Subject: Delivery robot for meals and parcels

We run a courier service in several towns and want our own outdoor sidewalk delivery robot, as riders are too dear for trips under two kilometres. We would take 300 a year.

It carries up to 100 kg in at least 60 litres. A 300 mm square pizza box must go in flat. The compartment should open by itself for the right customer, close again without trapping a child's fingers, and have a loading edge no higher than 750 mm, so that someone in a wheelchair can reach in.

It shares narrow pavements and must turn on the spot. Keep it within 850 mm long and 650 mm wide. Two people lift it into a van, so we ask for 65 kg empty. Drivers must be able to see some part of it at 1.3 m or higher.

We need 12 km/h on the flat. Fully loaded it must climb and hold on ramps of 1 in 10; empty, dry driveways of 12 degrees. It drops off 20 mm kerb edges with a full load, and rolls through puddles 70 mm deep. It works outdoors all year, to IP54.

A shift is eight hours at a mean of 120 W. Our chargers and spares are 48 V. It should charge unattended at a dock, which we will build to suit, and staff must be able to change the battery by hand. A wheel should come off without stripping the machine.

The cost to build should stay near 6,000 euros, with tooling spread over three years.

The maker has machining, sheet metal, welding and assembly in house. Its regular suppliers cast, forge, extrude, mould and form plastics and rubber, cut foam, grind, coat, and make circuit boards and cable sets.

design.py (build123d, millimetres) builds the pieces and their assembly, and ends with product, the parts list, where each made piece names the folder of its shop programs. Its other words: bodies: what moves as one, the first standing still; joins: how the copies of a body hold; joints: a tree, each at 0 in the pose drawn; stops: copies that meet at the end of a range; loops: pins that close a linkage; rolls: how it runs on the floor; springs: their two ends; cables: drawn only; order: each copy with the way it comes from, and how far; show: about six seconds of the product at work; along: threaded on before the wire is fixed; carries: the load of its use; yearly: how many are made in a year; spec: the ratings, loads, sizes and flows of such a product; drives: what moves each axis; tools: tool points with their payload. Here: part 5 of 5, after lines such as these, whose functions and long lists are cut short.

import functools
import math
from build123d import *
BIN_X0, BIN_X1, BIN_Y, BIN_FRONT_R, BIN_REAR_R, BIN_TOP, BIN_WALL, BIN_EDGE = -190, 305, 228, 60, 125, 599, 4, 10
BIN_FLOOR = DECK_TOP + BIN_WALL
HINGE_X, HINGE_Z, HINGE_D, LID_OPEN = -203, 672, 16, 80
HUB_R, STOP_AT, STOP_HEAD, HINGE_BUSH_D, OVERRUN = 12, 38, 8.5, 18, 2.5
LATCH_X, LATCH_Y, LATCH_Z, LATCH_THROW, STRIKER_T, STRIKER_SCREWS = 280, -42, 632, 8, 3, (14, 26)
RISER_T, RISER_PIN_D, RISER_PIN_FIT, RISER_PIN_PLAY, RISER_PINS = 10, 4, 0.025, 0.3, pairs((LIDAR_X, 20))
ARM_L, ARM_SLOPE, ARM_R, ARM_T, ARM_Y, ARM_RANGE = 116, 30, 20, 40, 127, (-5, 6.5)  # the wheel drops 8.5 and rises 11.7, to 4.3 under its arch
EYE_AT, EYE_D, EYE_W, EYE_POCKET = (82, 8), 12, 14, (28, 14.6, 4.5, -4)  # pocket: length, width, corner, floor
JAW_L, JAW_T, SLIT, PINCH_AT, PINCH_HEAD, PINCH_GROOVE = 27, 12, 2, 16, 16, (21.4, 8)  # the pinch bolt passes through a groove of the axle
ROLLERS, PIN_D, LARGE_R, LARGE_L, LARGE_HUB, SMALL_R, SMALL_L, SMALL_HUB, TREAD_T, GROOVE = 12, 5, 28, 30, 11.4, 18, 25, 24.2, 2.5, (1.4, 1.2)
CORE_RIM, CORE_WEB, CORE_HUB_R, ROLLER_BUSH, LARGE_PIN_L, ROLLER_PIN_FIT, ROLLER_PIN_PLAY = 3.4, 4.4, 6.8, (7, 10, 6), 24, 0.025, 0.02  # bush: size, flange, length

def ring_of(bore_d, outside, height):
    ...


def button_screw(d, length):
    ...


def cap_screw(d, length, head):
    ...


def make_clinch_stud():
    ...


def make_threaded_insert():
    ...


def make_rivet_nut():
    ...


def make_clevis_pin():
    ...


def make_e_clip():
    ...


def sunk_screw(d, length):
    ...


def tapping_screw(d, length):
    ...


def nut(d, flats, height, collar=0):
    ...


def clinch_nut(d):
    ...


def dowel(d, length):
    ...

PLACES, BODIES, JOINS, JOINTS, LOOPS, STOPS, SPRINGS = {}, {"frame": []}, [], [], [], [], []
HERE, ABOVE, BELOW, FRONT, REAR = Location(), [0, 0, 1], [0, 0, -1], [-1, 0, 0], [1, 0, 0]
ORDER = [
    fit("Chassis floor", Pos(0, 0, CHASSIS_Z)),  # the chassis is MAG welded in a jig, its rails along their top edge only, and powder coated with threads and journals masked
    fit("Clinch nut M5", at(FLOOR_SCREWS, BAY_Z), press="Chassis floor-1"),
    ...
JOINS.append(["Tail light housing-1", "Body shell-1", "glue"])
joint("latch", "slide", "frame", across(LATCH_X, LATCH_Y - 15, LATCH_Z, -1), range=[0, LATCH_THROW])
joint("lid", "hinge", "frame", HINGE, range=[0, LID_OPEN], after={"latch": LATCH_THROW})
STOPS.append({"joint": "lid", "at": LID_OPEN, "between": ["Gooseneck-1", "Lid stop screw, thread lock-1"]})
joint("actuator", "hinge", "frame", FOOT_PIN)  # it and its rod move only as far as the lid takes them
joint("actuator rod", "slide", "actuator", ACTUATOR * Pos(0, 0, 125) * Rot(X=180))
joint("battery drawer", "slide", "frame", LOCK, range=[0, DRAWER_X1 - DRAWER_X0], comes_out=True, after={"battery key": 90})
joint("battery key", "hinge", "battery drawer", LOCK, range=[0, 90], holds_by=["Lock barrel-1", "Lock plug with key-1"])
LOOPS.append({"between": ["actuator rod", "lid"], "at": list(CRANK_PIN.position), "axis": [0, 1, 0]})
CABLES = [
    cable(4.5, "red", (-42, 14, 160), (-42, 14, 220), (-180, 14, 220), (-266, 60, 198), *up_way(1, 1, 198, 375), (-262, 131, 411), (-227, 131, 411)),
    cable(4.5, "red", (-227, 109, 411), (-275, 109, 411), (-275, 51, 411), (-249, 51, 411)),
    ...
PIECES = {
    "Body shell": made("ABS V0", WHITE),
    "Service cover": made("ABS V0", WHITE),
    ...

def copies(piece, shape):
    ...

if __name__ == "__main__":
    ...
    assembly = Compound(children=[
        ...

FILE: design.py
        *copies("Lock screw M3x6", button_screw(3, 6)),  # Lock screw M3x6
        *copies("Lock screw M3x8", button_screw(3, 8)),  # Lock screw M3x8
        *copies("Lock screw M3x10", button_screw(3, 10)),  # Lock screw M3x10
        *copies("Lock screw M3x16", button_screw(3, 16)),  # Lock screw M3x16
        *copies("Lock screw M3x18", button_screw(3, 18)),  # Lock screw M3x18
        *copies("Lock screw M4x8", button_screw(4, 8)),  # Lock screw M4x8
        *copies("Lock screw M4x10", button_screw(4, 10)),  # Lock screw M4x10
        *copies("Lock screw M4x16", button_screw(4, 16)),  # Lock screw M4x16
        *copies("Lock screw M4x40", button_screw(4, 40)),  # Lock screw M4x40
        *copies("Lock screw M5x10", button_screw(5, 10)),  # Lock screw M5x10
        *copies("Lock screw M5x12", button_screw(5, 12)),  # Lock screw M5x12
        *copies("Lock screw M6x12", button_screw(6, 12)),  # Lock screw M6x12
        *copies("Sunk screw M5x12", sunk_screw(5, 12)),  # Sunk screw M5x12
        *copies("Sunk screw M6x16", sunk_screw(6, 16)),  # Sunk screw M6x16
        *copies("Tapping screw 2.9x9.5", tapping_screw(2.9, 9.5)),  # Tapping screw 2.9x9.5
        *copies("Tapping screw 4.2x13", tapping_screw(4.2, 13)),  # Tapping screw 4.2x13
        *copies("Washer M8", ring_of(8.4, 16, 1.6)),  # Washer M8
        *copies("Washer M12", ring_of(13, 24, 2.5)),  # Washer M12
        *copies("Pivot screw, thread lock", button_screw(10, 20)),  # Pivot screw, thread lock
        *copies("Flag nut, thread lock", nut(8, 13, 4)),  # Flag nut, thread lock
        *copies("Clinch nut M4", clinch_nut(4)),  # Clinch nut M4
        *copies("Clinch nut M5", clinch_nut(5)),  # Clinch nut M5
        *copies("Clinch stud M4", make_clinch_stud()),  # Clinch stud M4
        *copies("Threaded insert M4", make_threaded_insert()),  # Threaded insert M4
        *copies("Rivet nut M4", make_rivet_nut()),  # Rivet nut M4
        *copies("Lid stop screw, thread lock", cap_screw(5, 10, STOP_HEAD)),  # Lid stop screw, thread lock
        *copies("Lock nut M4", nut(4, 7, 3.2, 1.8)),  # Lock nut M4
        *copies("Lock nut M8", nut(8, 13, 6.8, 2.4)),  # Lock nut M8
        *copies("Hub nut, thread lock", nut(12, 18, 6)),  # Hub nut, thread lock
        *copies("Pinch bolt, thread lock", cap_screw(10, 30, PINCH_HEAD)),  # Pinch bolt, thread lock
        *copies("Damper pin", dowel(EYE_D, ARM_T)),  # Damper pin
        *copies("Riser pin", dowel(RISER_PIN_D, 12)),  # Riser pin
        *copies("Large roller pin", dowel(PIN_D, LARGE_PIN_L)),  # Large roller pin
        *copies("Small roller pin", dowel(5, 40)),  # Small roller pin
        *copies("Clevis pin", make_clevis_pin()),  # Clevis pin
        *copies("E-clip", make_e_clip()),  # E-clip
    ])

product = {
    "name": "Outdoor sidewalk delivery robot",
    "yearly": 300,
    "pieces": {name: piece if "bought" in piece else {"folder": name.lower().replace(" ", "_"), **piece} for name, piece in PIECES.items()},
    "bodies": BODIES,
    "joins": JOINS,
    "joints": JOINTS,
    "loops": LOOPS,
    "stops": STOPS,
    "springs": SPRINGS,
    "drives": [
        # The steepest ramp for a full load is 11 degrees, to which the computer's inertial unit holds it. The brakes hold 1.45 times what that ramp asks, and the full load even on 15 degrees.
        # They stop the empty robot with 0.53 g, and the driver slows it with 0.35 g at most; its tail would lift at 0.73 g.
        *[{"joint": f"front {side} wheel", "by": [f"Motor stator-{k}", f"Motor rotor-{k}"], "rated": 15, "peak": 40, "speed": 1880, "brake": True} for k, side in ((1, "left"), (2, "right"))],
        {"joint": "lid", "by": ["Lid actuator-1", "Lid actuator rod-1"], "rated": 15, "peak": 15, "speed": 25, "brake": True},
        {"joint": "latch", "by": ["Latch-1", "Latch bolt-1"], "rated": 5, "peak": 10, "speed": 80},
    ],
    "rolls": {"along": FRONT, "wheels": [
        ["front left wheel", "Tyre-1"], ["front right wheel", "Tyre-2"],
        *[[f"rear {side} wheel", *[f"{kind} roller tread-{first + k}" for kind in ("Large", "Small") for k in range(ROLLERS)]] for first, side in ((1, "left"), (ROLLERS + 1, "right"))],
    ]},
    "tools": [{"on": "Cargo bin-1", "at": [(BIN_X0 + BIN_X1) / 2, 0, BIN_FLOOR], "payload_kg": 100}],
    "carries": [{"on": ["Cargo bin-1"], "newtons": 981}],
    "cables": CABLES,
    "order": ORDER,
    "show": [
        {"move": {"roll": 600}, "seconds": 2},
        {"move": {"latch": LATCH_THROW}, "seconds": 0.3},
        {"move": {"lid": LID_OPEN}, "seconds": 3.2},
        {"move": {"lid": 0}, "seconds": 3.2},
        {"move": {"latch": 0}, "seconds": 0.3},
        {"move": {"roll": 0}, "seconds": 2},
    ],
    "spec": {"size": [710, 560, None], "grams": 65000, "volts": 48, "watts": 120, "run_hours": 8, "ip": 54, "use": "vehicle, outdoor"},
}
